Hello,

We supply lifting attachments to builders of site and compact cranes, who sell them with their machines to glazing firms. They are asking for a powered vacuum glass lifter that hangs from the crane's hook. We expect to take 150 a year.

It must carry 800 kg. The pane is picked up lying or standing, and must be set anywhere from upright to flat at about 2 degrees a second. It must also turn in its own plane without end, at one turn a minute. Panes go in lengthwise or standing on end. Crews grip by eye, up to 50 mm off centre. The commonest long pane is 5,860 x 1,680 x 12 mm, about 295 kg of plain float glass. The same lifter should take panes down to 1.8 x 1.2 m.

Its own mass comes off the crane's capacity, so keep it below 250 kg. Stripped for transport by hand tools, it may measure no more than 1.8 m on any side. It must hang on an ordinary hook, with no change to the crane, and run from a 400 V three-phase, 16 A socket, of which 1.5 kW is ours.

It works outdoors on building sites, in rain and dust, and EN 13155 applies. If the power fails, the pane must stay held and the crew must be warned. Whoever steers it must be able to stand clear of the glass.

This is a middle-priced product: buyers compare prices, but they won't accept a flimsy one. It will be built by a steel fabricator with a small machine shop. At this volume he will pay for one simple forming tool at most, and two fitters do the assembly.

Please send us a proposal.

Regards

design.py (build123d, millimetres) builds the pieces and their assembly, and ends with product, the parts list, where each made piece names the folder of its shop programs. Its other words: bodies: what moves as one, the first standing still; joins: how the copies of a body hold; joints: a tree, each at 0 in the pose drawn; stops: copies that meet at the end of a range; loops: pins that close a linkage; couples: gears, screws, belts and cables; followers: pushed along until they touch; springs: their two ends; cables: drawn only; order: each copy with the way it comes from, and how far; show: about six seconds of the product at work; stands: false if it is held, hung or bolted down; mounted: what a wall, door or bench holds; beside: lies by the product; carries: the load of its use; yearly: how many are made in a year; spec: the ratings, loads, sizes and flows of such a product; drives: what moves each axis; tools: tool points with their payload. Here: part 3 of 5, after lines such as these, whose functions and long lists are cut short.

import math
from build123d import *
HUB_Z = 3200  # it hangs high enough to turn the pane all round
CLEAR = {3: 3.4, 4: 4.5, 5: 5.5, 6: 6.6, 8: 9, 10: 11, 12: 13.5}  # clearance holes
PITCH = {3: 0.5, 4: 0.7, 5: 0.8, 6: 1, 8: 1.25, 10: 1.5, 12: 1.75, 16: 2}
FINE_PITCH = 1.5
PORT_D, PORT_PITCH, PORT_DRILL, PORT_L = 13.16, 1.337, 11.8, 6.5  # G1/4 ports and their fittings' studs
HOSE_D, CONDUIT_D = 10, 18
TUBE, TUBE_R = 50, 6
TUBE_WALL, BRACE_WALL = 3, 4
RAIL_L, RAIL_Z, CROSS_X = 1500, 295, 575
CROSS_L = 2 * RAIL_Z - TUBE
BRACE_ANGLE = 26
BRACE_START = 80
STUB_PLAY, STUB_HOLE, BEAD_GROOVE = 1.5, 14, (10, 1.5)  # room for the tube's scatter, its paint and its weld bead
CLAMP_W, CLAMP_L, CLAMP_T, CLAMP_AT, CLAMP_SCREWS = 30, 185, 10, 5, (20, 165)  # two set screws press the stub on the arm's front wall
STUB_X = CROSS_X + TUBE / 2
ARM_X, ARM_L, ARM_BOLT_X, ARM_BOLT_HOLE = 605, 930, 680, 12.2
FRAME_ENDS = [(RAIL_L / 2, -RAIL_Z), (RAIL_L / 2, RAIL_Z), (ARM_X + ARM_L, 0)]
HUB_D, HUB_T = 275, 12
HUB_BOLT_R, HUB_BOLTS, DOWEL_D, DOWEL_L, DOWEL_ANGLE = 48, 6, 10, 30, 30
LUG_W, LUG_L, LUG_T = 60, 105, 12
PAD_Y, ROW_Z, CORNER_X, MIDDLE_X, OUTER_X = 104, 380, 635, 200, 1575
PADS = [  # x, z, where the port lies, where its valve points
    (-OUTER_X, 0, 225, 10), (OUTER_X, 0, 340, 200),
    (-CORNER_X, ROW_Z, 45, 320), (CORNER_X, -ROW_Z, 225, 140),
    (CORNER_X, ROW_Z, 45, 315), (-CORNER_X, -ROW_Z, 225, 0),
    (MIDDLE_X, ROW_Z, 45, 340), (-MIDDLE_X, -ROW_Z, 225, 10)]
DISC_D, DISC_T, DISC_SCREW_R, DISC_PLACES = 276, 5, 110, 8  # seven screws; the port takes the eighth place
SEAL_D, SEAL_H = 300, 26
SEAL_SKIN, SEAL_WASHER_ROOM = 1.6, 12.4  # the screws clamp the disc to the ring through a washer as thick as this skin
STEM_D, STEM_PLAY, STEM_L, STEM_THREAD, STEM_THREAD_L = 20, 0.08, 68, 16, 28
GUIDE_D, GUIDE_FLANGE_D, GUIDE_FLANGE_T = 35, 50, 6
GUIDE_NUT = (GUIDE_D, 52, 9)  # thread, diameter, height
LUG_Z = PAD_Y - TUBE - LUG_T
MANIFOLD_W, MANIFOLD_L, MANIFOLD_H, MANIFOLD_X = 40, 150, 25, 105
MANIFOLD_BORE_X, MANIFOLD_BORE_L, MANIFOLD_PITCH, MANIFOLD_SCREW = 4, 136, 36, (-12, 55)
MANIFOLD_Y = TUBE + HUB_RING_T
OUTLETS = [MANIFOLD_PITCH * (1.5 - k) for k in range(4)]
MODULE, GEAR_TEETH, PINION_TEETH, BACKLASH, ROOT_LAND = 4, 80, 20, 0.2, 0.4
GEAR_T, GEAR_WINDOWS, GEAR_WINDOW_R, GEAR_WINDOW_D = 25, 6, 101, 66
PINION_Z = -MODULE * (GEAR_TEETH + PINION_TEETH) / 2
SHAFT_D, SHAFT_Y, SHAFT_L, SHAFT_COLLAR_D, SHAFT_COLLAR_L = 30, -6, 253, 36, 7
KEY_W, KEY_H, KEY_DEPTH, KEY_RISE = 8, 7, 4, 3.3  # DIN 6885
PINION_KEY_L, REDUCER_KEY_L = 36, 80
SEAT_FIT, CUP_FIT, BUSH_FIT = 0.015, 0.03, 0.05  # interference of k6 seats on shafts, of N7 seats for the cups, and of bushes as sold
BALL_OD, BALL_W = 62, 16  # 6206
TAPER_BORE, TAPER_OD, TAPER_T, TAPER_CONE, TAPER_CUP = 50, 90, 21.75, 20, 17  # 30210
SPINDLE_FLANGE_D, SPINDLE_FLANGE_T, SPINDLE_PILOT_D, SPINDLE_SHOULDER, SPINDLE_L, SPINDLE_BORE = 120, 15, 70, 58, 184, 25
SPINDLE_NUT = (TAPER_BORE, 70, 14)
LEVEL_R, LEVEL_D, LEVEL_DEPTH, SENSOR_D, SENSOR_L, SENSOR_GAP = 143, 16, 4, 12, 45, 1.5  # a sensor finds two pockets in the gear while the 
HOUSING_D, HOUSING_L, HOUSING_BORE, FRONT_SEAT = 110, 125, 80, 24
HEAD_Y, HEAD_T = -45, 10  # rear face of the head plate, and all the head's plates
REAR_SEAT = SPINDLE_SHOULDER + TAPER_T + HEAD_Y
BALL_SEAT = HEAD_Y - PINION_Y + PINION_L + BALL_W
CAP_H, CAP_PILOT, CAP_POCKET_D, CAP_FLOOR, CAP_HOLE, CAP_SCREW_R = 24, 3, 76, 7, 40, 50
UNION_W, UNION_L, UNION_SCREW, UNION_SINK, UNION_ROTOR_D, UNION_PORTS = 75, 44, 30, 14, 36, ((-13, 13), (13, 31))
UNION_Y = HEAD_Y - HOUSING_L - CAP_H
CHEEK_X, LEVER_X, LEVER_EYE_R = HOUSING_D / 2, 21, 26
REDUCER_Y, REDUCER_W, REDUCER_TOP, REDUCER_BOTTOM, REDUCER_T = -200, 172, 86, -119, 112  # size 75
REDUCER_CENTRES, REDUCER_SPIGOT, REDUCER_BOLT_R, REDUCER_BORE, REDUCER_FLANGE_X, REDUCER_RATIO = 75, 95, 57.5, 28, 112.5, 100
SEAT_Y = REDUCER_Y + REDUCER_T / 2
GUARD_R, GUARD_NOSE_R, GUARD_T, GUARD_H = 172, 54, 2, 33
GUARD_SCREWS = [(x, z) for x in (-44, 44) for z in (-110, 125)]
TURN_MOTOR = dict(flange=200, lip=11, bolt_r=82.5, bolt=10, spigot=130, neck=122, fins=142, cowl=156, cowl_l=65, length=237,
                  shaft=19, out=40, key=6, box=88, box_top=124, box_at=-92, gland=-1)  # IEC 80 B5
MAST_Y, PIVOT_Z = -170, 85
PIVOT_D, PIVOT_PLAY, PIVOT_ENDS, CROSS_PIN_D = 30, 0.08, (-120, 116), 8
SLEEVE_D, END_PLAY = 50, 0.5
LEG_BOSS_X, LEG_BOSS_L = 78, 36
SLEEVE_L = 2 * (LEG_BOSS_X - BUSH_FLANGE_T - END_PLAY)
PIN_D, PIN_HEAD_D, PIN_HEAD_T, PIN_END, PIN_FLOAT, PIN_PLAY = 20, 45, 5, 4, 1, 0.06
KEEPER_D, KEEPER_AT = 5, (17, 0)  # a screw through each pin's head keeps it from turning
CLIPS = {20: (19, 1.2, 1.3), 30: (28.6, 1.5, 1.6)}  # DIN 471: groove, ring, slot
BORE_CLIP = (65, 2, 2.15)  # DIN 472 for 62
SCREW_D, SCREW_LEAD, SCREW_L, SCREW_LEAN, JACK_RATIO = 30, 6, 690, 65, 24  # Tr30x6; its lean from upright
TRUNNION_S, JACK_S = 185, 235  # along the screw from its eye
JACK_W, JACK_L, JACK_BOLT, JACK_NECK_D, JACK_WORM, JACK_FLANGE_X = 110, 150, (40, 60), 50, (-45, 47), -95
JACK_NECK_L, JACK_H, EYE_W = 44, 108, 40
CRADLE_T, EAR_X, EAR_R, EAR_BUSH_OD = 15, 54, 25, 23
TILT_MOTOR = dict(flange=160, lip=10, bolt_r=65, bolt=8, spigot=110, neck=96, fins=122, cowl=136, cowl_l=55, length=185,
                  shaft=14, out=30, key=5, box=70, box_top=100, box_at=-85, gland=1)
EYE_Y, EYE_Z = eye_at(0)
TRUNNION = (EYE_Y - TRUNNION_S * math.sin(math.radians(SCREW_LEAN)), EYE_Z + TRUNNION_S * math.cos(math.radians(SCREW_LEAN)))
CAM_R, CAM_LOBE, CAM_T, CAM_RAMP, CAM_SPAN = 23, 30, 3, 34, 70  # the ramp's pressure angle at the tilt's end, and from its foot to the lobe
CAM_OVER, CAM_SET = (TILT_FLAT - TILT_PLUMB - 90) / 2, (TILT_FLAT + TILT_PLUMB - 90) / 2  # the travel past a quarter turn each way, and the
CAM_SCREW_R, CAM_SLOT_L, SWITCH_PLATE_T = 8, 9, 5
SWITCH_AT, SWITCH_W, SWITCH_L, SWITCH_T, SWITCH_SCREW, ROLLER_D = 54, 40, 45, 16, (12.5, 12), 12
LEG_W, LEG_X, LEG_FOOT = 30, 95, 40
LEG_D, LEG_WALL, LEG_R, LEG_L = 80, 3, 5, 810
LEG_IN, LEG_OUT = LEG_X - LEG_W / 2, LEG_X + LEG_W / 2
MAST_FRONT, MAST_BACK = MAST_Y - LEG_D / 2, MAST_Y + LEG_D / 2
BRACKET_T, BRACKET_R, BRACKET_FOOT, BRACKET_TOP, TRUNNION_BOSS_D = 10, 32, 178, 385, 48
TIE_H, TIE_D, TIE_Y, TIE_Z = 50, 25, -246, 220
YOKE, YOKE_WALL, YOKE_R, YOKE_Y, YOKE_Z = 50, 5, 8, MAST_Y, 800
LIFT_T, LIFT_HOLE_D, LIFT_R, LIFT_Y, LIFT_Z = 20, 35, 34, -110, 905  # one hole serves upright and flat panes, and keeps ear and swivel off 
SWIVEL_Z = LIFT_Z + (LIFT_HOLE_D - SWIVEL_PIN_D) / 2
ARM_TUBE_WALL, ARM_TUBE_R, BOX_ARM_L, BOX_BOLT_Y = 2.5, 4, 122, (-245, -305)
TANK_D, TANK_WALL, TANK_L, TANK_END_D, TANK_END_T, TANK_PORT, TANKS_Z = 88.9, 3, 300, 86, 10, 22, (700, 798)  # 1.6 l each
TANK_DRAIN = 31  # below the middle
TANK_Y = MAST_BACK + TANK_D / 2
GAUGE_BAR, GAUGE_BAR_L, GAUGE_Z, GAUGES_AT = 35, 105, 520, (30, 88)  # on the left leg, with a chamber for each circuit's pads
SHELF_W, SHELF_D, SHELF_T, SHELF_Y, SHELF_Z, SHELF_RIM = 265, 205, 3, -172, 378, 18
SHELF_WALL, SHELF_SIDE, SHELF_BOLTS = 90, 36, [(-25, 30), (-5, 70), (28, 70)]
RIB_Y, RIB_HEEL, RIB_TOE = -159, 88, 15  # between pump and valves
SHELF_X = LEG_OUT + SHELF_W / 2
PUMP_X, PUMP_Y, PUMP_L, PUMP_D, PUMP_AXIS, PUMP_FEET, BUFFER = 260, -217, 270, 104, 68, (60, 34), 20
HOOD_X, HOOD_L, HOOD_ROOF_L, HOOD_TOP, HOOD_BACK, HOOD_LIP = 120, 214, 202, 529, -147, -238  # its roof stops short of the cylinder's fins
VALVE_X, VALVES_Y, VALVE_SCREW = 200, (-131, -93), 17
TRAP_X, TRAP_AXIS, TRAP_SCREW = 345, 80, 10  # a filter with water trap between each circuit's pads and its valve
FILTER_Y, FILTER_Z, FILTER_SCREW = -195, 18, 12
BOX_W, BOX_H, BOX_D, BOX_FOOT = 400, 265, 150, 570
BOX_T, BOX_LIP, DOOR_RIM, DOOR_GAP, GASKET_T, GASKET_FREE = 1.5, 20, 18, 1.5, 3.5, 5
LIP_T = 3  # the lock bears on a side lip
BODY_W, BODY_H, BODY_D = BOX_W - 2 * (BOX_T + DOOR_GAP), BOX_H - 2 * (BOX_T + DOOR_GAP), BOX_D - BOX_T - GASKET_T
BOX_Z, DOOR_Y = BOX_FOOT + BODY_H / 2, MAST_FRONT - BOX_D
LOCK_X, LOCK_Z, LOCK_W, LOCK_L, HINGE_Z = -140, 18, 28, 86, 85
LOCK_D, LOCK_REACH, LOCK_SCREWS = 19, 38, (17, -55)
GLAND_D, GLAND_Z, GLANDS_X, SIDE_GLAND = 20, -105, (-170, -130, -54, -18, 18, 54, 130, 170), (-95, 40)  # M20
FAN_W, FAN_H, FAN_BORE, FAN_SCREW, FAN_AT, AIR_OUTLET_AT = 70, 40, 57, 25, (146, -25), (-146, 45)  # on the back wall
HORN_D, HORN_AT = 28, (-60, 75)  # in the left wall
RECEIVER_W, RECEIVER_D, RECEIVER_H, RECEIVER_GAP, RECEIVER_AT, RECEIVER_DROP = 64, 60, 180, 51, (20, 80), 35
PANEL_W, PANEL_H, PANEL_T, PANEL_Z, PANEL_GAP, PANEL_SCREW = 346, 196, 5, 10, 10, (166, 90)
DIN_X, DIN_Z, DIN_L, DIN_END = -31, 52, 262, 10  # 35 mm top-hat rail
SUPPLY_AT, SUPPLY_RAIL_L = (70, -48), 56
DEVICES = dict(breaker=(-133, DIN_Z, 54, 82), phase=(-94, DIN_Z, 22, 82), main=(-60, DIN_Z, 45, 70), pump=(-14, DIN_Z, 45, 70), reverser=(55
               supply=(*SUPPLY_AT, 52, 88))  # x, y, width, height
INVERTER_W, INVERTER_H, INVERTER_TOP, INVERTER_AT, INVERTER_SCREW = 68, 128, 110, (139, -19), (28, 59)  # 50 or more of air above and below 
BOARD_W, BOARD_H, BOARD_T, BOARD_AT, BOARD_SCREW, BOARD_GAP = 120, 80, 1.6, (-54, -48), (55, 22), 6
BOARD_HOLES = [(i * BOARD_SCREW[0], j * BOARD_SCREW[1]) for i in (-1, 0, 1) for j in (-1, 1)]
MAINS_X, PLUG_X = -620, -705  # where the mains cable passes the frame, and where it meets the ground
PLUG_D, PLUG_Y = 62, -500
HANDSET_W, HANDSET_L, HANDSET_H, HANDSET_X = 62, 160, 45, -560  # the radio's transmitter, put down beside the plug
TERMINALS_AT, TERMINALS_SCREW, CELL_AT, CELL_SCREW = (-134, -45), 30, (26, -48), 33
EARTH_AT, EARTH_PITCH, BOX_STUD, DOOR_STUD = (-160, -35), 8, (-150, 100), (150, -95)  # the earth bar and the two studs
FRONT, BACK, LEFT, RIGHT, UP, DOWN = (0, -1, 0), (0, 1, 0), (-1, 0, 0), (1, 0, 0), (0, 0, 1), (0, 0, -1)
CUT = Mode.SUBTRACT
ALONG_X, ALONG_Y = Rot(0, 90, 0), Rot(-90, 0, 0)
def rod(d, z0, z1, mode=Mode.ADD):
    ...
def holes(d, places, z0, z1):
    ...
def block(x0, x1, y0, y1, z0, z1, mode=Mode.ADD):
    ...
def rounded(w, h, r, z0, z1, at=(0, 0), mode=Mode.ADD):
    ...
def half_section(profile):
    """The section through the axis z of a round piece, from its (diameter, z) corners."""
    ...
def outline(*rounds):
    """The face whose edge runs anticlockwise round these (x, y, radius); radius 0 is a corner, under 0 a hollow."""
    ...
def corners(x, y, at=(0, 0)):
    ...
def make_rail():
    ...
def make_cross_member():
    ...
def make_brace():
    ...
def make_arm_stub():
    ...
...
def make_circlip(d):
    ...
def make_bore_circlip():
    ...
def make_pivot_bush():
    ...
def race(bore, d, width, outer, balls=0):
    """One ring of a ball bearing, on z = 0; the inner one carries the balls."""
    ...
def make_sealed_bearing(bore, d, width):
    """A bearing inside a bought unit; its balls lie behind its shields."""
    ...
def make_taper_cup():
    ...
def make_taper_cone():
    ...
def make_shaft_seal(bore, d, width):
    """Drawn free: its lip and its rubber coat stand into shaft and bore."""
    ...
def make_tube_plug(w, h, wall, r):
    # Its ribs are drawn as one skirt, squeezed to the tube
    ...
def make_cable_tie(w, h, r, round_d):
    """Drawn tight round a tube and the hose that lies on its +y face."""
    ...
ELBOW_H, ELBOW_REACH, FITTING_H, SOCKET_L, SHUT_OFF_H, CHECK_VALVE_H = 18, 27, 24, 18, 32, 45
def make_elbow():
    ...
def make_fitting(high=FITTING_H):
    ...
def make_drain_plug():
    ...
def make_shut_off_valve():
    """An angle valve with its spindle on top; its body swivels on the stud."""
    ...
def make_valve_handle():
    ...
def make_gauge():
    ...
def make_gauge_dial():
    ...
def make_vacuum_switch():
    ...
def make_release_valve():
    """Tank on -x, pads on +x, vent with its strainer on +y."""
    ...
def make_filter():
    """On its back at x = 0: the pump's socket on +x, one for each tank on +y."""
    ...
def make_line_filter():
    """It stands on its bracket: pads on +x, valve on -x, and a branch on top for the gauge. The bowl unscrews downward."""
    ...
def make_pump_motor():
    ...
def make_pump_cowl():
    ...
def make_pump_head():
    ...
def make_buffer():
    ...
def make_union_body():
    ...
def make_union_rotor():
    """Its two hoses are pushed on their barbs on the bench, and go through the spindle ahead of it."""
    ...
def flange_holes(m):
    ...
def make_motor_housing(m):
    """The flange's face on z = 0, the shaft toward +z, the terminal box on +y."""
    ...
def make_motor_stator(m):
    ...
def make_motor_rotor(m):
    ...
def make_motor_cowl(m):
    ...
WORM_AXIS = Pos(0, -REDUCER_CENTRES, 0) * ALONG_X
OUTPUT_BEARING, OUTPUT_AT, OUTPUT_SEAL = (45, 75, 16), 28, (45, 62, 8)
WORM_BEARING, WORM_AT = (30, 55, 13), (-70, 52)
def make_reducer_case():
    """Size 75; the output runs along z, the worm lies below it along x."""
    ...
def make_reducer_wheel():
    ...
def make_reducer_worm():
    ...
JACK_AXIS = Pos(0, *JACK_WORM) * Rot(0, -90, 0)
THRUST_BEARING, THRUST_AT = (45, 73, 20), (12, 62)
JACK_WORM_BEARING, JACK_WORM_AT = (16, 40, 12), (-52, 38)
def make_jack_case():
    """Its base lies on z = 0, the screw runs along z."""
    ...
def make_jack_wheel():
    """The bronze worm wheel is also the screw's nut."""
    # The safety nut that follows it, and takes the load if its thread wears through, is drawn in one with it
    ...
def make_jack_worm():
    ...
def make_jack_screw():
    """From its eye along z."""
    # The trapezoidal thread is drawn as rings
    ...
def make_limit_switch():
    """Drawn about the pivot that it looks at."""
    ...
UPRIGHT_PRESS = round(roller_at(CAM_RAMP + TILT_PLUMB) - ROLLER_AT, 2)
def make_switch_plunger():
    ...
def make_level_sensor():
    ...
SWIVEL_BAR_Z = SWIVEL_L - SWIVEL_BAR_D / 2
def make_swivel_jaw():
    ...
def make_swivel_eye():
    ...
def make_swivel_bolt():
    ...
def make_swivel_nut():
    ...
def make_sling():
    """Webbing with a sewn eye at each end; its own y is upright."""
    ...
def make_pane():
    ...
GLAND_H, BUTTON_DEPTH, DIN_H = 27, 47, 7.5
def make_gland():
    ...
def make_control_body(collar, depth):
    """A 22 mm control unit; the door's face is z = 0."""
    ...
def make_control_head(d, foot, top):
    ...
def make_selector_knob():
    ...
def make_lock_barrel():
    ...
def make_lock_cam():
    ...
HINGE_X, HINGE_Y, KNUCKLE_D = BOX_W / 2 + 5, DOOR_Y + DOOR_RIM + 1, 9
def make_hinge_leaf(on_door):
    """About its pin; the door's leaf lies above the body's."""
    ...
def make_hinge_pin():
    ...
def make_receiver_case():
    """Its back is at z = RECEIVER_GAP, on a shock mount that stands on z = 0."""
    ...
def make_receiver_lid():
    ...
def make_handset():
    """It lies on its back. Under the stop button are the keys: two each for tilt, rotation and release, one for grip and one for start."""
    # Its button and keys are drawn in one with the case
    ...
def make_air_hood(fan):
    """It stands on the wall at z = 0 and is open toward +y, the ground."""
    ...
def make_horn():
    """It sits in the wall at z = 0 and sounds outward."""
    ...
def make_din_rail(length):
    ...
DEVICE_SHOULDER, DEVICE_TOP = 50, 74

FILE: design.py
def make_device(name):
    """Switchgear on the top-hat rail, with a row of screw terminals on each shoulder."""
    _, _, w, h = DEVICES[name]
    with BuildPart() as device:
        block(-w / 2, w / 2, -h / 2, h / 2, DIN_H - 3, DEVICE_SHOULDER)
        block(-w / 2, w / 2, -22, 22, DEVICE_SHOULDER, DEVICE_TOP)
        block(-w / 2 + 6, w / 2 - 6, -4, 4, DEVICE_TOP, DEVICE_TOP + 4)
        block(-w, w, -17.5, 17.5, DIN_H - 1, DIN_H, CUT)
        block(-w, w, -16, 16, 0, DIN_H, CUT)
        with GridLocations(11, h - 12, w // 11, 2):
            rod(6, DEVICE_SHOULDER - 5, DEVICE_SHOULDER, CUT)
    return device.part


def make_inverter():
    with BuildPart() as inverter:
        rounded(INVERTER_W, INVERTER_H, 3, 0, INVERTER_TOP)
        with GridLocations(8, 0, 5, 1):
            block(-2, 2, -INVERTER_H / 2, INVERTER_H / 2, 6, 30, CUT)  # heat sink
        block(-22, 22, 14, 38, INVERTER_TOP - 1, INVERTER_TOP, CUT)  # display
        with Locations(*beside((0, 0), *INVERTER_SCREW)):  # the driver comes down these corners
            block(-7, 7, -7, 7, 3, INVERTER_TOP, CUT)
        holes(CLEAR[4], beside((0, 0), *INVERTER_SCREW), 0, 3)
    return inverter.part


def make_screwed_block(w, length, high, screw):
    with BuildPart() as part:
        rounded(w, 2 * screw + 10, 2, 0, 3)
        rounded(w, length, 2, 3, high)
        holes(CLEAR[3], beside((0, 0), 0, screw), 0, 3)
    return part.part


def make_terminals():
    with BuildPart() as strip:
        add(make_screwed_block(24, 50, 20, TERMINALS_SCREW))
        with GridLocations(12, 10, 2, 5):
            rod(5.5, 14, 20, CUT)
    return strip.part


def make_earth_bar():
    with BuildPart() as bar:
        add(make_screwed_block(10, 50, 12, TERMINALS_SCREW))
        with GridLocations(0, EARTH_PITCH, 1, 6):
            rod(4.5, 5, 12, CUT)
    return bar.part


def make_weld_stud():
    with BuildPart() as pin:
        rod(6.5, 0, 1)
        rod(5, 0, 10)
    return pin.part


def make_earth_lug():
    with BuildPart() as lug:
        extrude(outline((0, 0, 4.75), (0, -11, 2.5)), amount=1, dir=UP)
        with Locations(Pos(0, -10, 2.8) * ALONG_Y):
            rod(5.6, -12, 0)
        rod(5.3, 0, 1, CUT)
    return lug.part


def make_mains_plug():
    with BuildPart() as plug:
        revolve(half_section([(0, 0), (24, 0), (32, 26), (50, 44), (PLUG_D, 84), (PLUG_D, 94), (56, 94), (56, 132), (51, 132), (51, 96), (0, 96)]), Axis.Z)
        with PolarLocations(13.25, 5):
            rod(5, 96, 129)
    return plug.part


# ---------------------------------------------------------------- places

def put(x, y, z, up=UP, along=None):
    """A place measured from the hub: the piece's own z points up, its own x along."""
    return Location(Plane((x, y, HUB_Z + z), x_dir=along or (BACK if up in (LEFT, RIGHT) else RIGHT), z_dir=up))


def both(*places):
    """These places, then the same half a turn about the hub."""
    return [*places, *[Pos(0, 0, 2 * HUB_Z) * Rot(0, 180, 0) * place for place in places]]


def spread(place, spots, z=0, turn=Rot(0, 0, 0)):
    return [place * Pos(x, y, z) * turn for x, y in spots]


def heading(angle):
    return math.cos(math.radians(angle)), 0, math.sin(math.radians(angle))


def outward(side):
    return RIGHT if side > 0 else LEFT


SIDES = (-1, 1)
FLIP = Rot(180, 0, 0)
HUB = put(0, 0, 0, FRONT)
LEG_ENDS = [(LEG_FOOT, DOWN), (LEG_FOOT + LEG_L, UP)]
BRACE_WAYS = [(BRACE_ANGLE, 1), (180 - BRACE_ANGLE, -1), (180 + BRACE_ANGLE, 1), (-BRACE_ANGLE, -1)]
BRACES = [put(0, TUBE / 2, 0, heading(a), heading(a + 90 * hand)) * Pos(0, 0, BRACE_START) for a, hand in BRACE_WAYS]
LUGS = both(put(OUTER_X, TUBE + LUG_T, 0, FRONT), *[put(x, TUBE + LUG_T, ROW_Z, FRONT, UP) for x in (-CORNER_X, -MIDDLE_X, MIDDLE_X, CORNER_X)])
CLAMPS = both(put(ARM_X + CLAMP_AT, TUBE, 0, BACK))
CLAMP_SCREW_L = 16
PAD_PLACES = [put(x, PAD_Y, z, FRONT, heading(port)) for x, z, port, _ in PADS]
SHUT_OFFS = [place * Pos(*PAD_PORT) * Rot(0, 0, way - port) for place, (_, _, port, way) in zip(PAD_PLACES, PADS)]
SEALS = [place * Pos(0, 0, -DISC_T) for place in PAD_PLACES]
PANE_Y = PAD_Y + DISC_T + SEAL_H
MANIFOLDS = both(put(MANIFOLD_X, MANIFOLD_Y, 0, BACK))
HOSE_FITTINGS = [place * Pos(MANIFOLD_W / 2, y, MANIFOLD_H / 2) * Rot(90, 0, 0) * ALONG_X for place in MANIFOLDS for y in OUTLETS]
INLETS = [place * Pos(MANIFOLD_BORE_X, MANIFOLD_L / 2, MANIFOLD_H / 2) * ALONG_Y * Rot(0, 0, 180) for place in MANIFOLDS]
ARM_TIES, CROSS_TIES, BRACE_TIES, RAIL_TIE, LEG_TIE, LEAD_TIE = (850, 1340), (85, 150), (300, 450), 376, 170, 470
TIES = both(*[put(x, TUBE / 2, 0, RIGHT, DOWN) for x in ARM_TIES], *[put(CROSS_X, TUBE / 2, -z) for z in CROSS_TIES],
            *[put(0, TUBE / 2, 0, heading(-BRACE_ANGLE), heading(-90 - BRACE_ANGLE)) * Pos(0, 0, BRACE_START + s) for s in BRACE_TIES],
            put(RAIL_TIE, TUBE / 2, RAIL_Z, RIGHT, DOWN))

HEAD = put(0, HEAD_Y, 0, FRONT)
TAPERS = [HEAD * Pos(0, 0, REAR_SEAT) * FLIP, HEAD * Pos(0, 0, HOUSING_L - FRONT_SEAT)]
CAP = HEAD * Pos(0, 0, HOUSING_L)
UNION = put(0, UNION_Y, 0, FRONT)
SENSOR = put(LEVEL_R, -HUB_T - GEAR_T - SENSOR_GAP, 0, FRONT)
BOSS = put(0, HEAD_Y, PINION_Z, FRONT)
MESH = Rot(0, 0, 180 / PINION_TEETH)  # a gap of the pinion faces a tooth of the gear
SHAFT = put(0, SHAFT_Y, PINION_Z, FRONT) * MESH
REDUCER = put(0, REDUCER_Y, PINION_Z, FRONT)
TURN_DRIVE = put(REDUCER_FLANGE_X, REDUCER_Y, PINION_Z - REDUCER_CENTRES, LEFT)

PIVOT = put(0, MAST_Y, PIVOT_Z, RIGHT)
LEG_BOSSES = [put(side * LEG_BOSS_X, MAST_Y, PIVOT_Z, outward(side)) for side in SIDES]
CAM = PIVOT * Pos(0, 0, PIVOT_ENDS[0] - CAM_T)
SWITCHES = [put(-LEG_OUT - SWITCH_PLATE_T, MAST_Y, PIVOT_Z, LEFT, along) for along in (FRONT, DOWN)]  # upright, flat
EYE = put(-LEVER_X - HEAD_T, EYE_Y, EYE_Z, RIGHT)
JACK_LINE = put(0, EYE_Y, EYE_Z) * Rot(SCREW_LEAN, 0, 0)
CRADLE = JACK_LINE * Pos(0, 0, JACK_S - CRADLE_T)
EARS = [JACK_LINE * Pos(x, 0, TRUNNION_S) * Rot(90, 90, 0) for x in (-EAR_X - CRADLE_T, EAR_X)]
TRUNNIONS = [put(side * (LEG_IN + BRACKET_T), *TRUNNION, outward(-side)) for side in SIDES]
JACK = JACK_LINE * Pos(0, 0, JACK_S)
TILT_DRIVE = JACK * Pos(JACK_FLANGE_X, *JACK_WORM) * ALONG_X
SWIVEL = put(0, LIFT_Y, SWIVEL_Z)

TANK_ENDS = [put(side * TANK_L / 2, TANK_Y, z, outward(side), (0, side, 0)) for side in SIDES for z in TANKS_Z]
SPARE_PORTS, CHECK_VALVES, VACUUM_SWITCHES, TANK_ELBOWS = [[put(side * (TANK_L / 2 + TANK_END_T), TANK_Y + y, z, outward(side), DOWN) for z in TANKS_Z]
                                                           for y in (-TANK_PORT, TANK_PORT) for side in SIDES]
DRAINS = [place * Pos(0, -TANK_DRAIN, TANK_END_T) for place in TANK_ENDS] + SPARE_PORTS
GAUGES, GAUGE_FITTINGS, ALARM_SWITCHES = [[put(-LEG_OUT - x, MAST_Y + side[1] * GAUGE_BAR / 2, GAUGE_Z + side[2] * GAUGE_BAR / 2, side) for x in GAUGES_AT] for side in (FRONT, BACK, DOWN)]
SHELF = put(SHELF_X, SHELF_Y, SHELF_Z)
PUMP = put(PUMP_X, PUMP_Y, SHELF_Z + SHELF_T + BUFFER)
VALVES, TRAPS = [[put(x, y, SHELF_Z + SHELF_T) for y in VALVES_Y] for x in (VALVE_X, TRAP_X)]
FILTER = put(LEG_OUT + SHELF_W, FILTER_Y, SHELF_Z + FILTER_Z)

BOX = put(0, MAST_FRONT, BOX_Z, FRONT)
BOX_SIDE = put(BODY_W / 2, MAST_FRONT, BOX_Z, RIGHT)
BOX_BOLTS = [(side * LEG_X, y) for side in SIDES for y in BOX_BOLT_Y]
CRUSH_SLEEVES = [put(LEG_IN, MAST_Y + y, SHELF_Z + z, RIGHT) for y, z in SHELF_BOLTS] + [put(x, y, BOX_FOOT - LEG_W) for x, y in BOX_BOLTS]
GLANDS = spread(BOX, [(x, GLAND_Z) for x in GLANDS_X], 0, FLIP) + [BOX_SIDE * Pos(-SIDE_GLAND[1], SIDE_GLAND[0])]
RECEIVER = BOX_SIDE * Pos(-RECEIVER_AT[1], RECEIVER_AT[0])
HORN = put(-BODY_W / 2, MAST_FRONT - HORN_AT[1], BOX_Z - HORN_AT[0], LEFT)
FAN, AIR_OUTLET = spread(BOX, [FAN_AT, AIR_OUTLET_AT], 0, FLIP)
PANEL = BOX * Pos(0, PANEL_Z, BOX_T + PANEL_GAP + PANEL_T)  # its face
BOARD = PANEL * Pos(*BOARD_AT, BOARD_GAP)
ON_RAIL = {name: PANEL * Pos(x, y) for name, (x, y, _, _) in DEVICES.items()}
DOOR = put(0, DOOR_Y, BOX_Z, FRONT)
STOP, *LAMPS, SELECTOR = spread(DOOR, BUTTONS)
LOCK = DOOR * Pos(LOCK_X, LOCK_Z)
EARTH_STUDS = [put(BOX_STUD[0], MAST_FRONT - BOX_STUD[1], BOX_FOOT + BOX_T, UP, LEFT), put(DOOR_STUD[0], DOOR_Y + BOX_T, BOX_Z + DOOR_STUD[1], BACK, UP)]
PLUG_AT = put(PLUG_X, PLUG_Y, PLUG_D / 2 - HUB_Z, FRONT)  # on the ground
HINGES = [put(HINGE_X, HINGE_Y, BOX_Z + side * HINGE_Z) for side in SIDES]

if __name__ == "__main__":
    assembly = Compound(children=[
        # Frame and arms
        *[place * make_rail() for place in both(put(-RAIL_L / 2, TUBE / 2, RAIL_Z, RIGHT))],  # Rail
        *[place * make_cross_member() for place in both(put(CROSS_X, TUBE / 2, -CROSS_L / 2))],  # Cross member
        *[place * make_brace() for place in BRACES],  # Brace
        HUB * make_hub_plate(),  # Hub plate-1
        put(0, MANIFOLD_Y, 0, FRONT) * make_hub_ring(),  # Hub ring-1
        *[place * make_arm_stub() for place in both(put(STUB_X, (TUBE - STUB_PLAY) / 2, 0, RIGHT, UP))],  # Arm stub
        *[place * make_arm() for place in both(put(ARM_X, TUBE / 2, 0, RIGHT, UP))],  # Arm
        *[place * make_pad_lug() for place in LUGS],  # Pad lug
        *[put(side * ARM_BOLT_X, TUBE / 2, -TUBE / 2, DOWN) * make_shoulder_screw() for side in SIDES],  # Arm bolt
        *[put(side * ARM_BOLT_X, TUBE / 2, TUBE / 2) * make_lock_nut(10) for side in SIDES],  # Arm nut

        *[place * make_clamp_strip() for place in CLAMPS],  # Clamp strip
        *[at * make_set_screw(10, CLAMP_SCREW_L) for place in CLAMPS for at in spread(place, CLAMP_HOLES, CLAMP_SCREW_L - TUBE_WALL - STUB_PLAY)],  # Clamp screw
        *[place * make_tube_plug(TUBE, TUBE, TUBE_WALL, TUBE_R) for place in both(*[put(x, TUBE / 2, z, RIGHT) for x, z in FRAME_ENDS])],  # Frame plug
        *[place * make_cable_tie(TUBE, TUBE, TUBE_R, HOSE_D) for place in TIES],  # Hose tie
        *[place * make_manifold() for place in MANIFOLDS],  # Manifold
        *[at * make_ring(*WASHERS[6]) for place in MANIFOLDS for at in spread(place, MANIFOLD_SCREWS, MANIFOLD_H)],  # Manifold washer
        *[at * make_cap_screw(6, 35) for place in MANIFOLDS for at in spread(place, MANIFOLD_SCREWS, MANIFOLD_H + WASHERS[6][2])],  # Manifold screw
        *[place * make_elbow() for place in INLETS],  # Manifold elbow
        *[place * make_fitting() for place in HOSE_FITTINGS],  # Hose fitting
        # Pads
        *[place * make_pad_guide() for place in PAD_PLACES],  # Pad guide
        *[place * Pos(0, 0, LUG_Z + LUG_T) * make_round_nut(*GUIDE_NUT) for place in PAD_PLACES],  # Guide nut
        *[place * make_pad_spring() for place in PAD_PLACES],  # Pad spring
        *[place * Pos(0, 0, -DISC_T) * make_pad_disc() for place in PAD_PLACES],  # Pad disc
        *[place * make_pad_stem() for place in PAD_PLACES],  # Pad stem
        *[place * make_pad_seal() for place in SEALS],  # Pad seal
        *[place * Pos(0, 0, SEAL_RING_Z) * make_seal_ring() for place in SEALS],  # Seal ring
        *[at * make_ring(*WASHERS[6]) for place in SEALS for at in spread(place, PAD_SCREWS, -SEAL_SKIN)],  # Seal washer
        *[at * make_cap_screw(6, 14) for place in PAD_PLACES for at in spread(place, PAD_SCREWS)],  # Pad screw
        *[place * make_shut_off_valve() for place in SHUT_OFFS],  # Shut-off valve
        *[place * make_valve_handle() for place in SHUT_OFFS],  # Shut-off handle
        *[place * Pos(0, 0, STEM_L) * make_ring(*WASHERS[STEM_THREAD]) for place in PAD_PLACES],  # Stem washer
        *[place * Pos(0, 0, STEM_L + WASHERS[STEM_THREAD][2]) * make_lock_nut(STEM_THREAD) for place in PAD_PLACES],  # Stem nut
        put(0, PANE_Y, 0, BACK) * make_pane(),  # Pane-1
        # Spindle
        HUB * make_spindle(),  # Spindle-1
        HUB * Pos(0, 0, HUB_T) * make_gear(),  # Gear-1
        HUB * Pos(*DOWEL_AT) * make_dowel(DOWEL_D, DOWEL_L),  # Hub dowel-1
        *[place * make_cap_screw(12, 50) for place in spread(HUB, HUB_HOLES, -SPINDLE_FLANGE_T, FLIP)],  # Hub screw
        *[place * make_taper_cup() for place in TAPERS],  # Spindle bearing outer ring
        *[place * make_taper_cone() for place in TAPERS],  # Spindle bearing inner ring
        HEAD * Pos(0, 0, 1) * make_shaft_seal(SPINDLE_PILOT_D, TAPER_OD, 10),  # Spindle seal-1
        TAPERS[1] * Pos(0, 0, TAPER_T) * make_round_nut(*SPINDLE_NUT),  # Spindle nut-1
        CAP * make_bearing_cap(),  # Bearing cap-1
        *[place * make_cap_screw(5, 35) for place in spread(CAP, CAP_SCREWS, CAP_H)],  # Cap screw
        UNION * make_union_body(),  # Rotary union body-1
        UNION * make_union_rotor(),  # Rotary union rotor-1
        *[place * make_cap_screw(5, 40) for place in spread(UNION, UNION_SCREWS, UNION_L - UNION_SINK)],  # Union screw
        # Head
        HEAD * make_head_plate(),  # Head plate-1
        HEAD * make_spindle_housing(),  # Spindle housing-1
        BOSS * make_pinion_boss(),  # Pinion boss-1
        *[put(x, 0, 0, RIGHT) * make_head_cheek() for x in (-CHEEK_X - HEAD_T, CHEEK_X)],  # Head cheek
        *[put(x, 0, 0, RIGHT) * make_tilt_lever() for x in (-LEVER_X - HEAD_T, LEVER_X)],  # Tilt lever
        PIVOT * Pos(0, 0, -SLEEVE_L / 2) * make_pivot_sleeve(),  # Pivot sleeve-1
        put(0, SEAT_Y + HEAD_T, PINION_Z, FRONT) * make_reducer_plate(),  # Reducer plate-1
        HEAD * Pos(0, 0, -GUARD_T) * make_guard_plate(),  # Guard plate-1
        HEAD * Pos(0, 0, -GUARD_T - GUARD_H) * make_guard_band(),  # Guard band-1
        *[place * make_button_screw(10) for place in spread(HEAD, GUARD_SCREWS, -GUARD_T, FLIP)],  # Guard screw
        *[place * make_spacer(4, 7, GUARD_H) for place in spread(HEAD, STANDOFFS, -GUARD_T, FLIP)],  # Guard standoff
        *[HEAD * Pos(0, 0, -1.5 * GUARD_T - GUARD_H) * Rot(0, turn, 0) * Pos(0, 0, -GUARD_T / 2) * make_guard_cover() for turn in (0, 180)],  # Guard cover
        *[place * make_pan_screw(4, 8) for place in spread(HEAD, STANDOFFS) + spread(HEAD, STANDOFFS, -2 * GUARD_T - GUARD_H, FLIP)],  # Cover screw
        SENSOR * make_level_sensor(),  # Level sensor-1
        *[HEAD * Pos(LEVEL_R, 0, z) * make_spacer(SENSOR_D, 17, 4) for z in (0, -GUARD_T - 4)],  # Sensor nut
        # Rotation drive
        SHAFT * make_pinion_shaft(),  # Pinion shaft-1
        SHAFT * Pos(0, 0, SHAFT_SEAT) * make_pinion(),  # Pinion-1
        SHAFT * Pos(SHAFT_D / 2 - KEY_DEPTH, 0, SHAFT_KEYS[0][1]) * ALONG_X * make_key(PINION_KEY_L),  # Pinion key-1
        SHAFT * Pos(REDUCER_BORE / 2 - KEY_DEPTH, 0, SHAFT_KEYS[1][1]) * ALONG_X * make_key(REDUCER_KEY_L),  # Reducer key-1
        SHAFT * Pos(0, 0, SHAFT_SEAT - CLIPS[SHAFT_D][1]) * make_circlip(SHAFT_D),  # Pinion circlip-1
        BOSS * Pos(0, 0, BALL_SEAT - BALL_W) * race(SHAFT_D, BALL_OD, BALL_W, True),  # Pinion bearing outer ring-1
        BOSS * Pos(0, 0, BALL_SEAT - BALL_W) * race(SHAFT_D, BALL_OD, BALL_W, False, 9),  # Pinion bearing inner ring-1
        BOSS * Pos(0, 0, BALL_SEAT - BALL_W - BORE_CLIP[1]) * make_bore_circlip(),  # Bore circlip-1
        REDUCER * make_reducer_case(),  # Reducer case-1
        REDUCER * MESH * make_reducer_wheel(),  # Reducer wheel-1
        REDUCER * WORM_AXIS * make_reducer_worm(),  # Reducer worm-1
        *[REDUCER * Pos(0, 0, z) * make_sealed_bearing(*OUTPUT_BEARING) for z in (-OUTPUT_AT - OUTPUT_BEARING[2], OUTPUT_AT)],  # Reducer wheel bearing
        *[REDUCER * WORM_AXIS * Pos(0, 0, z) * make_sealed_bearing(*WORM_BEARING) for z in WORM_AT],  # Reducer worm bearing
        *[REDUCER * turn * Pos(0, 0, -REDUCER_T / 2 - 2) * make_shaft_seal(*OUTPUT_SEAL) for turn in (Rot(0, 0, 0), FLIP)],  # Reducer seal
        *[place * make_cap_screw(8, 20) for place in spread(REDUCER, REDUCER_SCREWS, -REDUCER_T / 2 - HEAD_T, FLIP)],  # Reducer screw
        TURN_DRIVE * make_motor_housing(TURN_MOTOR),  # Rotation motor housing-1
        TURN_DRIVE * make_motor_stator(TURN_MOTOR),  # Rotation motor stator-1
        TURN_DRIVE * make_motor_rotor(TURN_MOTOR),  # Rotation motor rotor-1
        TURN_DRIVE * make_motor_cowl(TURN_MOTOR),  # Rotation motor cowl-1
        *[place * make_ring(*WASHERS[10]) for place in spread(TURN_DRIVE, flange_holes(TURN_MOTOR), -TURN_MOTOR["lip"], FLIP)],  # Rotation motor washer
        *[place * make_bolt(10, 25) for place in spread(TURN_DRIVE, flange_holes(TURN_MOTOR), -TURN_MOTOR["lip"] - WASHERS[10][2], FLIP)],  # Rotation motor bolt
        # Tilt pivot
        PIVOT * Pos(0, 0, PIVOT_ENDS[0]) * make_pivot_pin(),  # Pivot pin-1
        put(0, MAST_Y + SLEEVE_D / 2, PIVOT_Z, FRONT) * make_spring_pin(),  # Cross pin-1
        *[place * make_pivot_bush() for place in LEG_BOSSES],  # Pivot bush
        *[place * make_limit_cam() for place in (CAM * Rot(0, 0, CAM_SET), CAM * Rot(0, 0, CAM_SET) * FLIP)],  # Limit cam
        *[place * make_cap_screw(5, 16) for place in spread(CAM, CAM_SCREWS, -CAM_T, FLIP)],  # Cam screw
        *[place * make_limit_switch() for place in SWITCHES],  # Limit switch
        *[place * Pos(0, press) * make_switch_plunger() for place, press in zip(SWITCHES, (UPRIGHT_PRESS, 0))],  # Limit switch plunger
        *[at * make_cap_screw(4, 20) for place in SWITCHES for at in spread(place, SWITCH_HOLES[:2], SWITCH_T)],  # Switch screw
        # Tilt drive
        CRADLE * make_cradle_plate(),  # Cradle plate-1
        *[place * make_cradle_ear() for place in EARS],  # Cradle ear
        *[place * make_ring(PIN_D, EAR_BUSH_OD + BUSH_FIT, CRADLE_T) for place in EARS],  # Trunnion bush
        *[place * make_trunnion_pin() for place in TRUNNIONS],  # Trunnion pin
        *[place * Pos(0, 0, TRUNNION_GRIP) * make_circlip(PIN_D) for place in TRUNNIONS],  # Trunnion circlip
        EYE * make_eye_pin(),  # Eye pin-1
        EYE * Pos(0, 0, EYE_GRIP) * make_circlip(PIN_D),  # Eye circlip-1
        *[place * Pos(*KEEPER_AT, -PIN_HEAD_T) * FLIP * make_cap_screw(KEEPER_D, 12) for place in (*TRUNNIONS, EYE)],  # Keeper screw
        JACK * make_jack_case(),  # Jack case-1
        JACK * make_jack_wheel(),  # Jack wheel-1
        JACK * JACK_AXIS * make_jack_worm(),  # Jack worm-1
        JACK_LINE * make_jack_screw(),  # Jack screw-1
        put(-EYE_W / 2, EYE_Y, EYE_Z, RIGHT) * make_ring(PIN_D, EAR_BUSH_OD + BUSH_FIT, EYE_W),  # Eye bush-1
        *[JACK * Pos(0, 0, z) * make_sealed_bearing(*THRUST_BEARING) for z in THRUST_AT],  # Jack thrust bearing
        *[JACK * JACK_AXIS * Pos(0, 0, z) * make_sealed_bearing(*JACK_WORM_BEARING) for z in JACK_WORM_AT],  # Jack worm bearing
        *[place * make_cap_screw(10, 30) for place in spread(CRADLE, JACK_SCREWS, 0, FLIP)],  # Cradle screw
        TILT_DRIVE * make_motor_housing(TILT_MOTOR),  # Tilt motor housing-1
        TILT_DRIVE * make_motor_stator(TILT_MOTOR),  # Tilt motor stator-1
        TILT_DRIVE * Rot(0, 0, 180) * make_motor_rotor(TILT_MOTOR),  # Tilt motor rotor-1
        TILT_DRIVE * make_motor_cowl(TILT_MOTOR),  # Tilt motor cowl-1
        *[place * make_bolt(8, 20) for place in spread(TILT_DRIVE, flange_holes(TILT_MOTOR), -TILT_MOTOR["lip"], FLIP)],  # Tilt motor bolt
        # Mast
        put(-LEG_X, MAST_Y, LEG_FOOT) * make_left_leg(),  # Left leg-1
        put(LEG_X, MAST_Y, LEG_FOOT) * make_right_leg(),  # Right leg-1
        *[place * make_leg_boss() for place in LEG_BOSSES],  # Leg boss
        *[put(x, 0, 0, RIGHT) * make_jack_bracket() for x in (-LEG_IN, LEG_IN - BRACKET_T)],  # Jack bracket
        *[place * make_trunnion_boss() for place in TRUNNIONS],  # Trunnion boss
        *[place * make_crush_sleeve() for place in CRUSH_SLEEVES],  # Crush sleeve
        put(-TIE_L / 2, TIE_Y, TIE_Z, RIGHT) * make_bracket_tie(),  # Bracket tie-1
        put(-LEG_IN, YOKE_Y, YOKE_Z, RIGHT) * make_yoke(),  # Yoke-1
        put(-LIFT_T / 2, 0, 0, RIGHT) * make_lifting_plate(),  # Lifting plate-1
        PIVOT * Pos(0, 0, -LEG_OUT - SWITCH_PLATE_T) * make_switch_plate(),  # Switch plate-1
        *[put(side * LEG_X, MAST_FRONT, BOX_FOOT - LEG_W / 2, FRONT) * make_box_arm() for side in SIDES],  # Box arm
        *[put(side * LEG_X, MAST_Y, z, way) * make_tube_plug(LEG_W, LEG_D, LEG_WALL, LEG_R) for z, way in LEG_ENDS for side in SIDES],  # Leg plug
        *[put(side * LEG_X, MAST_FRONT - BOX_ARM_L, BOX_FOOT - LEG_W / 2, FRONT) * make_tube_plug(LEG_W, LEG_W, ARM_TUBE_WALL, ARM_TUBE_R) for side in SIDES],  # Box arm plug
        put(LEG_X, MAST_Y, LEG_TIE, UP, FRONT) * make_cable_tie(LEG_D, LEG_W, LEG_R, CONDUIT_D),  # Conduit tie-1
        put(-LEG_X, MAST_Y, LEAD_TIE) * make_cable_tie(LEG_W, LEG_D, LEG_R, 8),  # Lead tie-1
        SWIVEL * make_swivel_jaw(),  # Swivel jaw-1
        SWIVEL * make_swivel_eye(),  # Swivel eye-1
        SWIVEL * ALONG_X * make_swivel_bolt(),  # Swivel bolt-1
        SWIVEL * ALONG_X * Pos(0, 0, -45) * make_swivel_nut(),  # Swivel nut-1
        put(0, LIFT_Y, SWIVEL_Z + SWIVEL_BAR_Z, RIGHT) * make_sling(),  # Sling-1
        PLUG_AT * make_mains_plug(),  # Mains plug-1
        put(HANDSET_X, PLUG_Y, -HUB_Z) * make_handset(),  # Handset-1
        # Vacuum supply
        *[put(-TANK_L / 2, TANK_Y, z, RIGHT) * make_tank_tube() for z in TANKS_Z],  # Tank tube
        *[place * make_tank_end() for place in TANK_ENDS],  # Tank end
        put(-LEG_OUT, MAST_Y, GAUGE_Z, LEFT) * make_gauge_bar(),  # Gauge bar-1
        *[place * make_gauge() for place in GAUGES],  # Vacuum gauge
        *[place * make_gauge_dial() for place in GAUGES],  # Gauge dial
        *[place * make_fitting() for place in GAUGE_FITTINGS],  # Gauge fitting
        *[place * make_vacuum_switch() for place in ALARM_SWITCHES],  # Alarm switch
        *[place * make_vacuum_switch() for place in VACUUM_SWITCHES],  # Vacuum switch
        *[place * make_fitting(CHECK_VALVE_H) for place in CHECK_VALVES],  # Check valve
        *[place * make_elbow() for place in TANK_ELBOWS],  # Tank elbow
        *[place * make_drain_plug() for place in DRAINS],  # Drain plug
        SHELF * make_pump_shelf(),  # Pump shelf-1
        put(SHELF_X, RIB_Y + SHELF_T / 2, SHELF_Z, FRONT) * make_shelf_rib(),  # Shelf rib-1
        *[put(LEG_OUT + SHELF_T, MAST_Y + y, SHELF_Z + z, RIGHT) * make_bolt(8, 45) for y, z in SHELF_BOLTS],  # Shelf bolt
        *[put(LEG_IN, MAST_Y + y, SHELF_Z + z, LEFT) * make_lock_nut(8) for y, z in SHELF_BOLTS],  # Shelf nut
        *[place * make_buffer() for place in spread(SHELF, PUMP_HOLES, SHELF_T)],  # Pump buffer
        *[place * make_button_screw(10) for place in spread(SHELF, PUMP_HOLES[1::2], 0, FLIP)],  # Buffer screw
        put(HOOD_X, 0, 0, RIGHT) * make_pump_hood(),  # Pump hood-1
        *[place * make_button_screw(12) for place in spread(SHELF, PUMP_HOLES[::2], -SHELF_T, FLIP)],  # Hood screw
        PUMP * make_pump_motor(),  # Pump motor-1
        PUMP * make_pump_cowl(),  # Pump cowl-1
        PUMP * make_pump_head(),  # Pump head-1
        *[place * make_release_valve() for place in VALVES],  # Release valve
        *[place * make_line_filter() for place in TRAPS],  # Line filter
        *[place * make_pan_screw(4, 10) for place in spread(SHELF, VALVE_HOLES + TRAP_HOLES, 0, FLIP)],  # Valve screw
        FILTER * make_filter(),  # Filter-1
        *[FILTER * Pos(-SHELF_T, side * FILTER_SCREW) * Rot(0, -90, 0) * make_pan_screw(4, 10) for side in SIDES],  # Filter screw
        # Control box
        BOX * make_box_body(),  # Box body-1
        *[BOX * Rot(0, 0, angle) * Pos(BODY_W / 2, 0, BODY_D - LIP_T) * make_box_lip() for angle in (0, 180)],  # Box lip
        *[put(x, y, BOX_FOOT - LEG_W, DOWN) * make_bolt(8, 45) for x, y in BOX_BOLTS],  # Box bolt
        *[put(x, y, BOX_FOOT + BOX_T) * make_lock_nut(8) for x, y in BOX_BOLTS],  # Box nut
        *[place * make_gland() for place in GLANDS],  # Gland
        *[place * Pos(0, 0, -BOX_T) * FLIP * make_spacer(GLAND_D, 24, 3) for place in GLANDS],  # Gland nut
        RECEIVER * make_receiver_case(),  # Receiver case-1
        RECEIVER * make_receiver_lid(),  # Receiver lid-1
        RECEIVER * Pos(0, 0, -BOX_T) * FLIP * make_bolt(8, 12),  # Receiver bolt-1
        HORN * make_horn(),  # Horn-1
        HORN * Pos(0, 0, -BOX_T) * FLIP * make_spacer(HORN_D, 32, 3),  # Horn nut-1
        FAN * make_air_hood(True),  # Filter fan-1
        AIR_OUTLET * make_air_hood(False),  # Outlet filter-1
        *[place * make_pan_screw(4, 8) for place in spread(BOX, FAN_SCREWS, BOX_T)],  # Fan screw
        *[place * make_spacer(4, 7, PANEL_GAP) for place in spread(BOX, PANEL_FEET, BOX_T)],  # Panel standoff
        *[place * make_pan_screw(4, 6) for place in spread(BOX, PANEL_FEET, 0, FLIP)],  # Standoff screw
        *[place * make_pan_screw(4, 10) for place in spread(PANEL, corners(*PANEL_SCREW))],  # Panel screw
        PANEL * Pos(0, 0, -PANEL_T) * make_mounting_panel(),  # Mounting panel-1
        PANEL * Pos(DIN_X, DIN_Z) * make_din_rail(DIN_L),  # Top-hat rail-1
        PANEL * Pos(*SUPPLY_AT) * make_din_rail(SUPPLY_RAIL_L),  # Supply rail-1
        *[place * make_pan_screw(4, 6) for place in spread(PANEL, DIN_SCREWS, 1)],  # Rail screw
        PANEL * Pos(*EARTH_AT) * make_earth_bar(),  # Earth bar-1
        *[place * make_weld_stud() for place in EARTH_STUDS],  # Earth stud
        *[place * Pos(0, 0, 1) * make_earth_lug() for place in EARTH_STUDS],  # Earth lug
        *[place * Pos(0, 0, 2) * make_lock_nut(5) for place in EARTH_STUDS],  # Earth nut
        ON_RAIL["breaker"] * make_device("breaker"),  # Circuit breaker-1
        ON_RAIL["phase"] * make_device("phase"),  # Phase relay-1
        ON_RAIL["main"] * make_device("main"),  # Stop contactor-1
        ON_RAIL["pump"] * make_device("pump"),  # Pump contactor-1
        ON_RAIL["reverser"] * make_device("reverser"),  # Reversing contactor-1
        ON_RAIL["supply"] * make_device("supply"),  # Power supply-1
        PANEL * Pos(*INVERTER_AT) * make_inverter(),  # Inverter-1
        *[place * make_pan_screw(4, 8) for place in spread(PANEL, INVERTER_SCREWS, 3)],  # Inverter screw
        PANEL * Pos(*TERMINALS_AT) * make_terminals(),  # Terminal strip-1
        PANEL * Pos(*CELL_AT) * make_screwed_block(30, 56, 21, CELL_SCREW),  # Alarm battery-1
        *[place * make_pan_screw(3, 8) for place in spread(PANEL, TERMINAL_SCREWS, 3)],  # Terminal screw
        *[place * make_ring(3.2, 6, BOARD_GAP) for place in spread(BOARD, BOARD_HOLES, -BOARD_GAP)],  # Board spacer
        BOARD * make_vacuum_board(),  # Vacuum board-1
        *[place * make_pan_screw(3, 12) for place in spread(BOARD, BOARD_HOLES, BOARD_T)],  # Board screw

        *[place * make_hinge_leaf(False) for place in HINGES],  # Body hinge leaf
        *[place * make_hinge_leaf(True) for place in HINGES],  # Door hinge leaf
        *[place * make_hinge_pin() for place in HINGES],  # Hinge pin
        put(0, DOOR_Y, BOX_Z, BACK, LEFT) * make_box_door(),  # Box door-1
        put(0, DOOR_Y + BOX_T, BOX_Z, BACK) * make_door_gasket(),  # Door gasket-1
        LOCK * make_lock_barrel(),  # Lock barrel-1
        LOCK * make_lock_cam(),  # Lock cam-1
        *[LOCK * Pos(0, z, 4) * make_tapping_screw() for z in LOCK_SCREWS],  # Lock screw
        STOP * make_control_body(10, BUTTON_DEPTH),  # Stop button body-1
        STOP * make_control_head(30, 6, 32),  # Stop button head-1
        *[place * make_control_body(10, BUTTON_DEPTH) for place in LAMPS],  # Lamp body
        *[place * make_control_head(27, 2, 25) for place in LAMPS],  # Lamp lens
        SELECTOR * make_control_body(10, BUTTON_DEPTH),  # Selector body-1
        SELECTOR * make_selector_knob(),  # Selector knob-1
        *[place * make_spacer(22, 26, 2.5) for place in spread(DOOR, BUTTONS, -BOX_T, FLIP)],  # Button nut
    ])


# ---------------------------------------------------------------- pieces

S355, S235, DC01, NBR = "structural steel S355", "mild steel S235", "steel DC01", "rubber NBR"
GREY, CREAM, YELLOW_ZINC, ZINC, SILVER, GREEN = "#3a4247 paint", "#e6dfd2 paint", "#d9d2a2 zinc", "zinc steel", "#b4b2ae paint", "#44522c paint"
BLACK, PALE, RED = "black plastic", "#d8d8d4 plastic", "#a81820 plastic"


def made(material=S355, finish=GREY, **more):
    return dict(material=material, finish=finish, **more)


def standard(name):
    return dict(bought=name, finish=ZINC)


def bought(name, finish, material, grams, *threads, **more):
    return dict(bought=name, finish=finish, material=material, grams=grams, **({"threads": list(threads)} if threads else {}), **more)


def thread(male, d, z0, z1, at=(0, 0), pitch=None, place=Pos(0, 0, 0)):
    ends = [list((place * Pos(*at, z)).position) for z in (z0, z1)]
    return {"male": male, "d": d, "pitch": pitch or PITCH[d], "from": ends[0], "to": ends[1]}


def taps(d, spots, z0, z1, place=Pos(0, 0, 0)):
    return [thread(False, d, z0, z1, at, place=place) for at in spots]


G14 = thread(True, PORT_D, 0, -PORT_L, pitch=PORT_PITCH)
ELBOW = bought("push-in elbow G1/4, 10 mm tube, swivelling", "#2a2622 plastic", "nickel-plated brass and acetal", 32, G14)
FITTING = bought("push-in fitting G1/4, 10 mm tube", "nickel", "brass", 20, G14)
FAN_TAPS = taps(4, corners(FAN_SCREW, FAN_SCREW), 0, 8)
TIE = bought("cable tie 4.8 x 300", "white plastic", "PA6", 2, flexible=True)
NMRV = "worm gearbox NMRV075 100:1, input 80 B5, hollow shaft 28, 180 N m"
SCREW_JACK = "worm gearbox with lead screw: screw jack 25 kN, 24:1, Tr30x6 with eye, stop collars and safety nut, input 71 B5"
MOTOR_80 = "three-phase motor IEC 80 B5 230/400 V 0.55 kW 1390 rpm, IP55"
MOTOR_71 = "three-phase motor IEC 71 B5 400 V 0.37 kW 1380 rpm, IP55, with thermal cut-out"
TAPER, BALL = "taper roller bearing 30210, 50 x 90 x 21.75", "deep groove ball bearing 6206-2RS, 30 x 62 x 16"
ROTARY_UNION, SHUT_OFF = "two-passage rotary union for vacuum, 10 mm tube, barbs on the rotor", "angle ball valve G1/4 to 10 mm push-in, swivelling, T handle"
VACUUM_PUMP, GAUGE = "oil-free piston vacuum pump 400 V 250 W, 70 l/min, -85 kPa, with thermal cut-out", "vacuum gauge 50 mm, back entry G1/4, 0 to -100 kPa"
LIMIT, JAW_SWIVEL = "roller plunger limit switch, 2 NC staggered, 24 V 2 A, IP67, with lead", "jaw and eye swivel with thrust bearing, 3 t"
RADIO, WELD_HINGE = "radio remote control receiver 24 V, stop relay and eight command relays, IP65, on a shock mount", "weld-on cabinet hinge 40 mm"
CAM_LOCK, E_STOP = "cabinet cam lock on a plate 28 x 86", "emergency stop button 22 mm, latching, 2 NC 24 V 6 A"
LAMP, KEY_SWITCH = "signal lamp 22 mm, red LED 24 V 0.5 W", "selector switch 22 mm, two positions, 2 NO 24 V 6 A"
BEARING_STEEL, PLUG = "bearing steel 100Cr6", "LDPE"
PAD_BODIES, HANDLES = [[f"{name} {n + 1}" for n in range(len(PADS))] for name in ("pad", "shut-off")]
SCREW_BODIES = [body for body in PAD_BODIES for _ in PAD_SCREWS]

# Every screw and bolt without a lock nut goes in with medium thread-locker; G1/4 studs have their own sealing ring.
PIECES = {  # name: (copies, the body of all or of each, what it is)
    "Rail": (2, "frame", made()),
    "Cross member": (2, "frame", made()),
    "Brace": (4, "frame", made()),
    "Hub plate": (1, "frame", made()),
    "Hub ring": (1, "frame", made()),
    "Arm stub": (2, "frame", made()),
    "Arm": (2, "frame", made()),
    "Pad lug": (len(LUGS), "frame", made()),
    "Arm bolt": (2, "frame", bought("shoulder screw 12 x 50, M10, ISO 7379, 12.9", "blackened steel", "alloy steel 42CrMo4", 70, thread(True, 10, -TUBE, -TUBE - 16))),  # held by a 6 mm angled key
    "Arm nut": (2, "frame", standard("ISO7040 M10")),  # it seats on the shoulder, and can't crush the tube
    "Clamp strip": (2, "frame", made()),
    "Clamp screw": (4, "frame", dict(bought=f"ISO4026 M10x{CLAMP_SCREW_L}", finish=ZINC)),
    "Frame plug": (6, "frame", bought("ribbed tube plug 50 x 50", "#30363a plastic", PLUG, 16)),
    "Hose tie": (len(TIES), "frame", TIE),
    "Manifold": (2, "frame", made("aluminium 6061-T6", "aluminium")),
    "Manifold washer": (4, "frame", standard("ISO7089 M6")),
    "Manifold screw": (4, "frame", standard("ISO4762 M6x35")),
    "Manifold elbow": (2, "frame", ELBOW),
    "Hose fitting": (8, "frame", FITTING),
    "Pad guide": (8, "frame", made("brass C360", "brass")),
    "Guide nut": (8, "frame", bought("slotted lock nut KMK7 M35x1.5, with locking screw", "blackened steel", "steel", 60, thread(False, GUIDE_D, 0, GUIDE_NUT[2], pitch=FINE_PITCH))),
    "Pad spring": (8, "frame", made("spring steel", "blackened steel")),
    "Pad disc": (8, PAD_BODIES, made(S355, YELLOW_ZINC)),
    "Pad stem": (8, PAD_BODIES, made(S355, YELLOW_ZINC)),
    "Pad seal": (8, PAD_BODIES, made(NBR, "black rubber")),
    "Seal ring": (8, PAD_BODIES, made(S235, "steel")),
    "Seal washer": (len(SCREW_BODIES), SCREW_BODIES, standard("ISO7089 M6")),
    "Pad screw": (len(SCREW_BODIES), SCREW_BODIES, dict(bought="ISO4762 M6x14", finish="blackened steel")),
    "Shut-off valve": (8, PAD_BODIES, bought(SHUT_OFF, "#2a2622 plastic", "nickel-plated brass and acetal", 55, G14)),
    "Shut-off handle": (8, HANDLES, bought(SHUT_OFF, "#5a2018 plastic", "PA6", 3)),
    "Stem washer": (8, PAD_BODIES, bought("thick washer M16, 17 x 34 x 6", ZINC, "steel", 32)),
    "Stem nut": (8, PAD_BODIES, dict(bought="ISO7040 M16", finish="blackened steel")),
    # The vacuum holds the pane, which so moves with the frame
    "Pane": (1, "frame", bought("float glass pane 5860 x 1680 x 12", "clear", "glass", 295000, prop=True)),
    "Spindle": (1, "frame", made("alloy steel 42CrMo4", "steel")),
    "Gear": (1, "frame", made("steel C45", "steel")),
    "Hub dowel": (1, "frame", dict(bought="ISO2338 10x30", finish="steel")),
    "Hub screw": (HUB_BOLTS, "frame", standard("ISO4762 M12x50")),
    "Spindle bearing outer ring": (2, "head", bought(TAPER, "ground steel", BEARING_STEEL, 178)),
    "Spindle bearing inner ring": (2, "frame", bought(TAPER, "ground steel", BEARING_STEEL, 362)),
    "Spindle seal": (1, "head", bought("radial shaft seal 70 x 90 x 10", "black rubber", NBR, 35)),
    "Spindle nut": (1, "frame", bought("slotted lock nut KMK10 M50x1.5, with locking screw", "steel", "steel", 190, thread(False, TAPER_BORE, 0, SPINDLE_NUT[2], pitch=FINE_PITCH))),
    "Bearing cap": (1, "head", made("aluminium 6061-T6", "black anodised aluminium")),
    "Cap screw": (4, "head", standard("ISO4762 M5x35")),
    "Rotary union body": (1, "head", bought(ROTARY_UNION, "aluminium", "aluminium", 520)),
    "Rotary union rotor": (1, "frame", bought(ROTARY_UNION, "steel", "stainless steel 304", 330)),
    "Union screw": (4, "head", standard("ISO4762 M5x40")),
    "Head plate": (1, "head", made()),
    "Spindle housing": (1, "head", made()),
    "Pinion boss": (1, "head", made()),
    "Head cheek": (2, "head", made()),
    "Tilt lever": (2, "head", made()),
    "Pivot sleeve": (1, "head", made()),
    "Reducer plate": (1, "head", made()),
    "Guard plate": (1, "head", made(DC01)),
    "Guard band": (1, "head", made(DC01)),
    "Guard screw": (4, "head", standard("ISO7380 M6x10")),
    "Guard standoff": (4, "head", bought(f"hexagon standoff M4 x {GUARD_H}, both ends tapped", ZINC, "steel", 9, thread(False, 4, 0, 10), thread(False, 4, GUARD_H, GUARD_H - 10))),
    "Guard cover": (2, "head", made(DC01)),
    "Cover screw": (8, "head", standard("ISO7045 M4x8")),
    "Level sensor": (1, "head", bought("inductive sensor M12x1, flush, 2 mm, three-wire NPN NC 24 V 0.2 A, drop 1.5 V, IP67, with lead", "nickel", "brass", 25, thread(True, SENSOR_D, 0, SENSOR_L - 8, pitch=1))),
    "Sensor nut": (2, "head", bought("hex lock nut M12x1, 17 across flats, 4 high", "nickel", "brass", 4, thread(False, SENSOR_D, 0, 4, pitch=1))),
    "Pinion shaft": (1, "pinion", made("steel C45", "steel")),
    "Pinion": (1, "pinion", made("alloy steel 42CrMo4", "steel")),
    "Pinion key": (1, "pinion", bought(f"parallel key DIN6885 A 8 x 7 x {PINION_KEY_L}, steel C45", "steel", "steel C45", 13)),
    "Reducer key": (1, "pinion", bought(f"parallel key DIN6885 A 8 x 7 x {REDUCER_KEY_L}, steel C45", "steel", "steel C45", 34)),
    "Pinion circlip": (1, "pinion", bought("shaft circlip DIN 471 30 x 1.5, groove 28.6 x 1.6", "blackened steel", "spring steel", 3, flexible=True)),
    "Pinion bearing outer ring": (1, "head", bought(BALL, "ground steel", BEARING_STEEL, 95)),
    "Pinion bearing inner ring": (1, "pinion", bought(BALL, "ground steel", BEARING_STEEL, 105)),
    "Bore circlip": (1, "head", bought("bore circlip DIN 472 62 x 2, groove 65 x 2.15", "blackened steel", "spring steel", 11, flexible=True)),
    "Reducer case": (1, "head", bought(NMRV, "#d6d6d2 paint", "aluminium A380", 3900, *taps(8, REDUCER_SCREWS, -REDUCER_T / 2, 14 - REDUCER_T / 2),
                                       *taps(10, flange_holes(TURN_MOTOR), REDUCER_FLANGE_X, REDUCER_FLANGE_X - 12, WORM_AXIS))),
    "Reducer wheel": (1, "pinion", bought(NMRV, "steel", "phosphor bronze on a cast iron hub", 2900)),
    "Reducer worm": (1, "rotation rotor", bought(NMRV, "ground steel", "case-hardening steel 16MnCr5", 900)),
    "Reducer wheel bearing": (2, "head", bought(NMRV, "ground steel", BEARING_STEEL, 245)),
    "Reducer worm bearing": (2, "head", bought(NMRV, "ground steel", BEARING_STEEL, 120)),
    "Reducer seal": (2, "head", bought(NMRV, "#4a2a22 rubber", NBR, 15)),
    "Reducer screw": (4, "head", standard("ISO4762 M8x20")),
    "Rotation motor housing": (1, "head", bought(MOTOR_80, SILVER, "aluminium A380", 2700)),
    "Rotation motor stator": (1, "head", bought(MOTOR_80, "copper", "electrical steel and copper", 3900)),
    "Rotation motor rotor": (1, "rotation rotor", bought(MOTOR_80, "steel", "steel", 2200)),
    "Rotation motor cowl": (1, "head", bought(MOTOR_80, "#c6c6c8 paint", "steel", 300)),
    "Rotation motor washer": (4, "head", standard("ISO7089 M10")),
    "Rotation motor bolt": (4, "head", standard("ISO4017 M10x25")),
    "Pivot pin": (1, "head", made("alloy steel 42CrMo4", "steel")),
    "Cross pin": (1, "head", bought("slotted spring pin ISO 8752 8 x 50, heavy duty", "blackened steel", "spring steel", 11)),
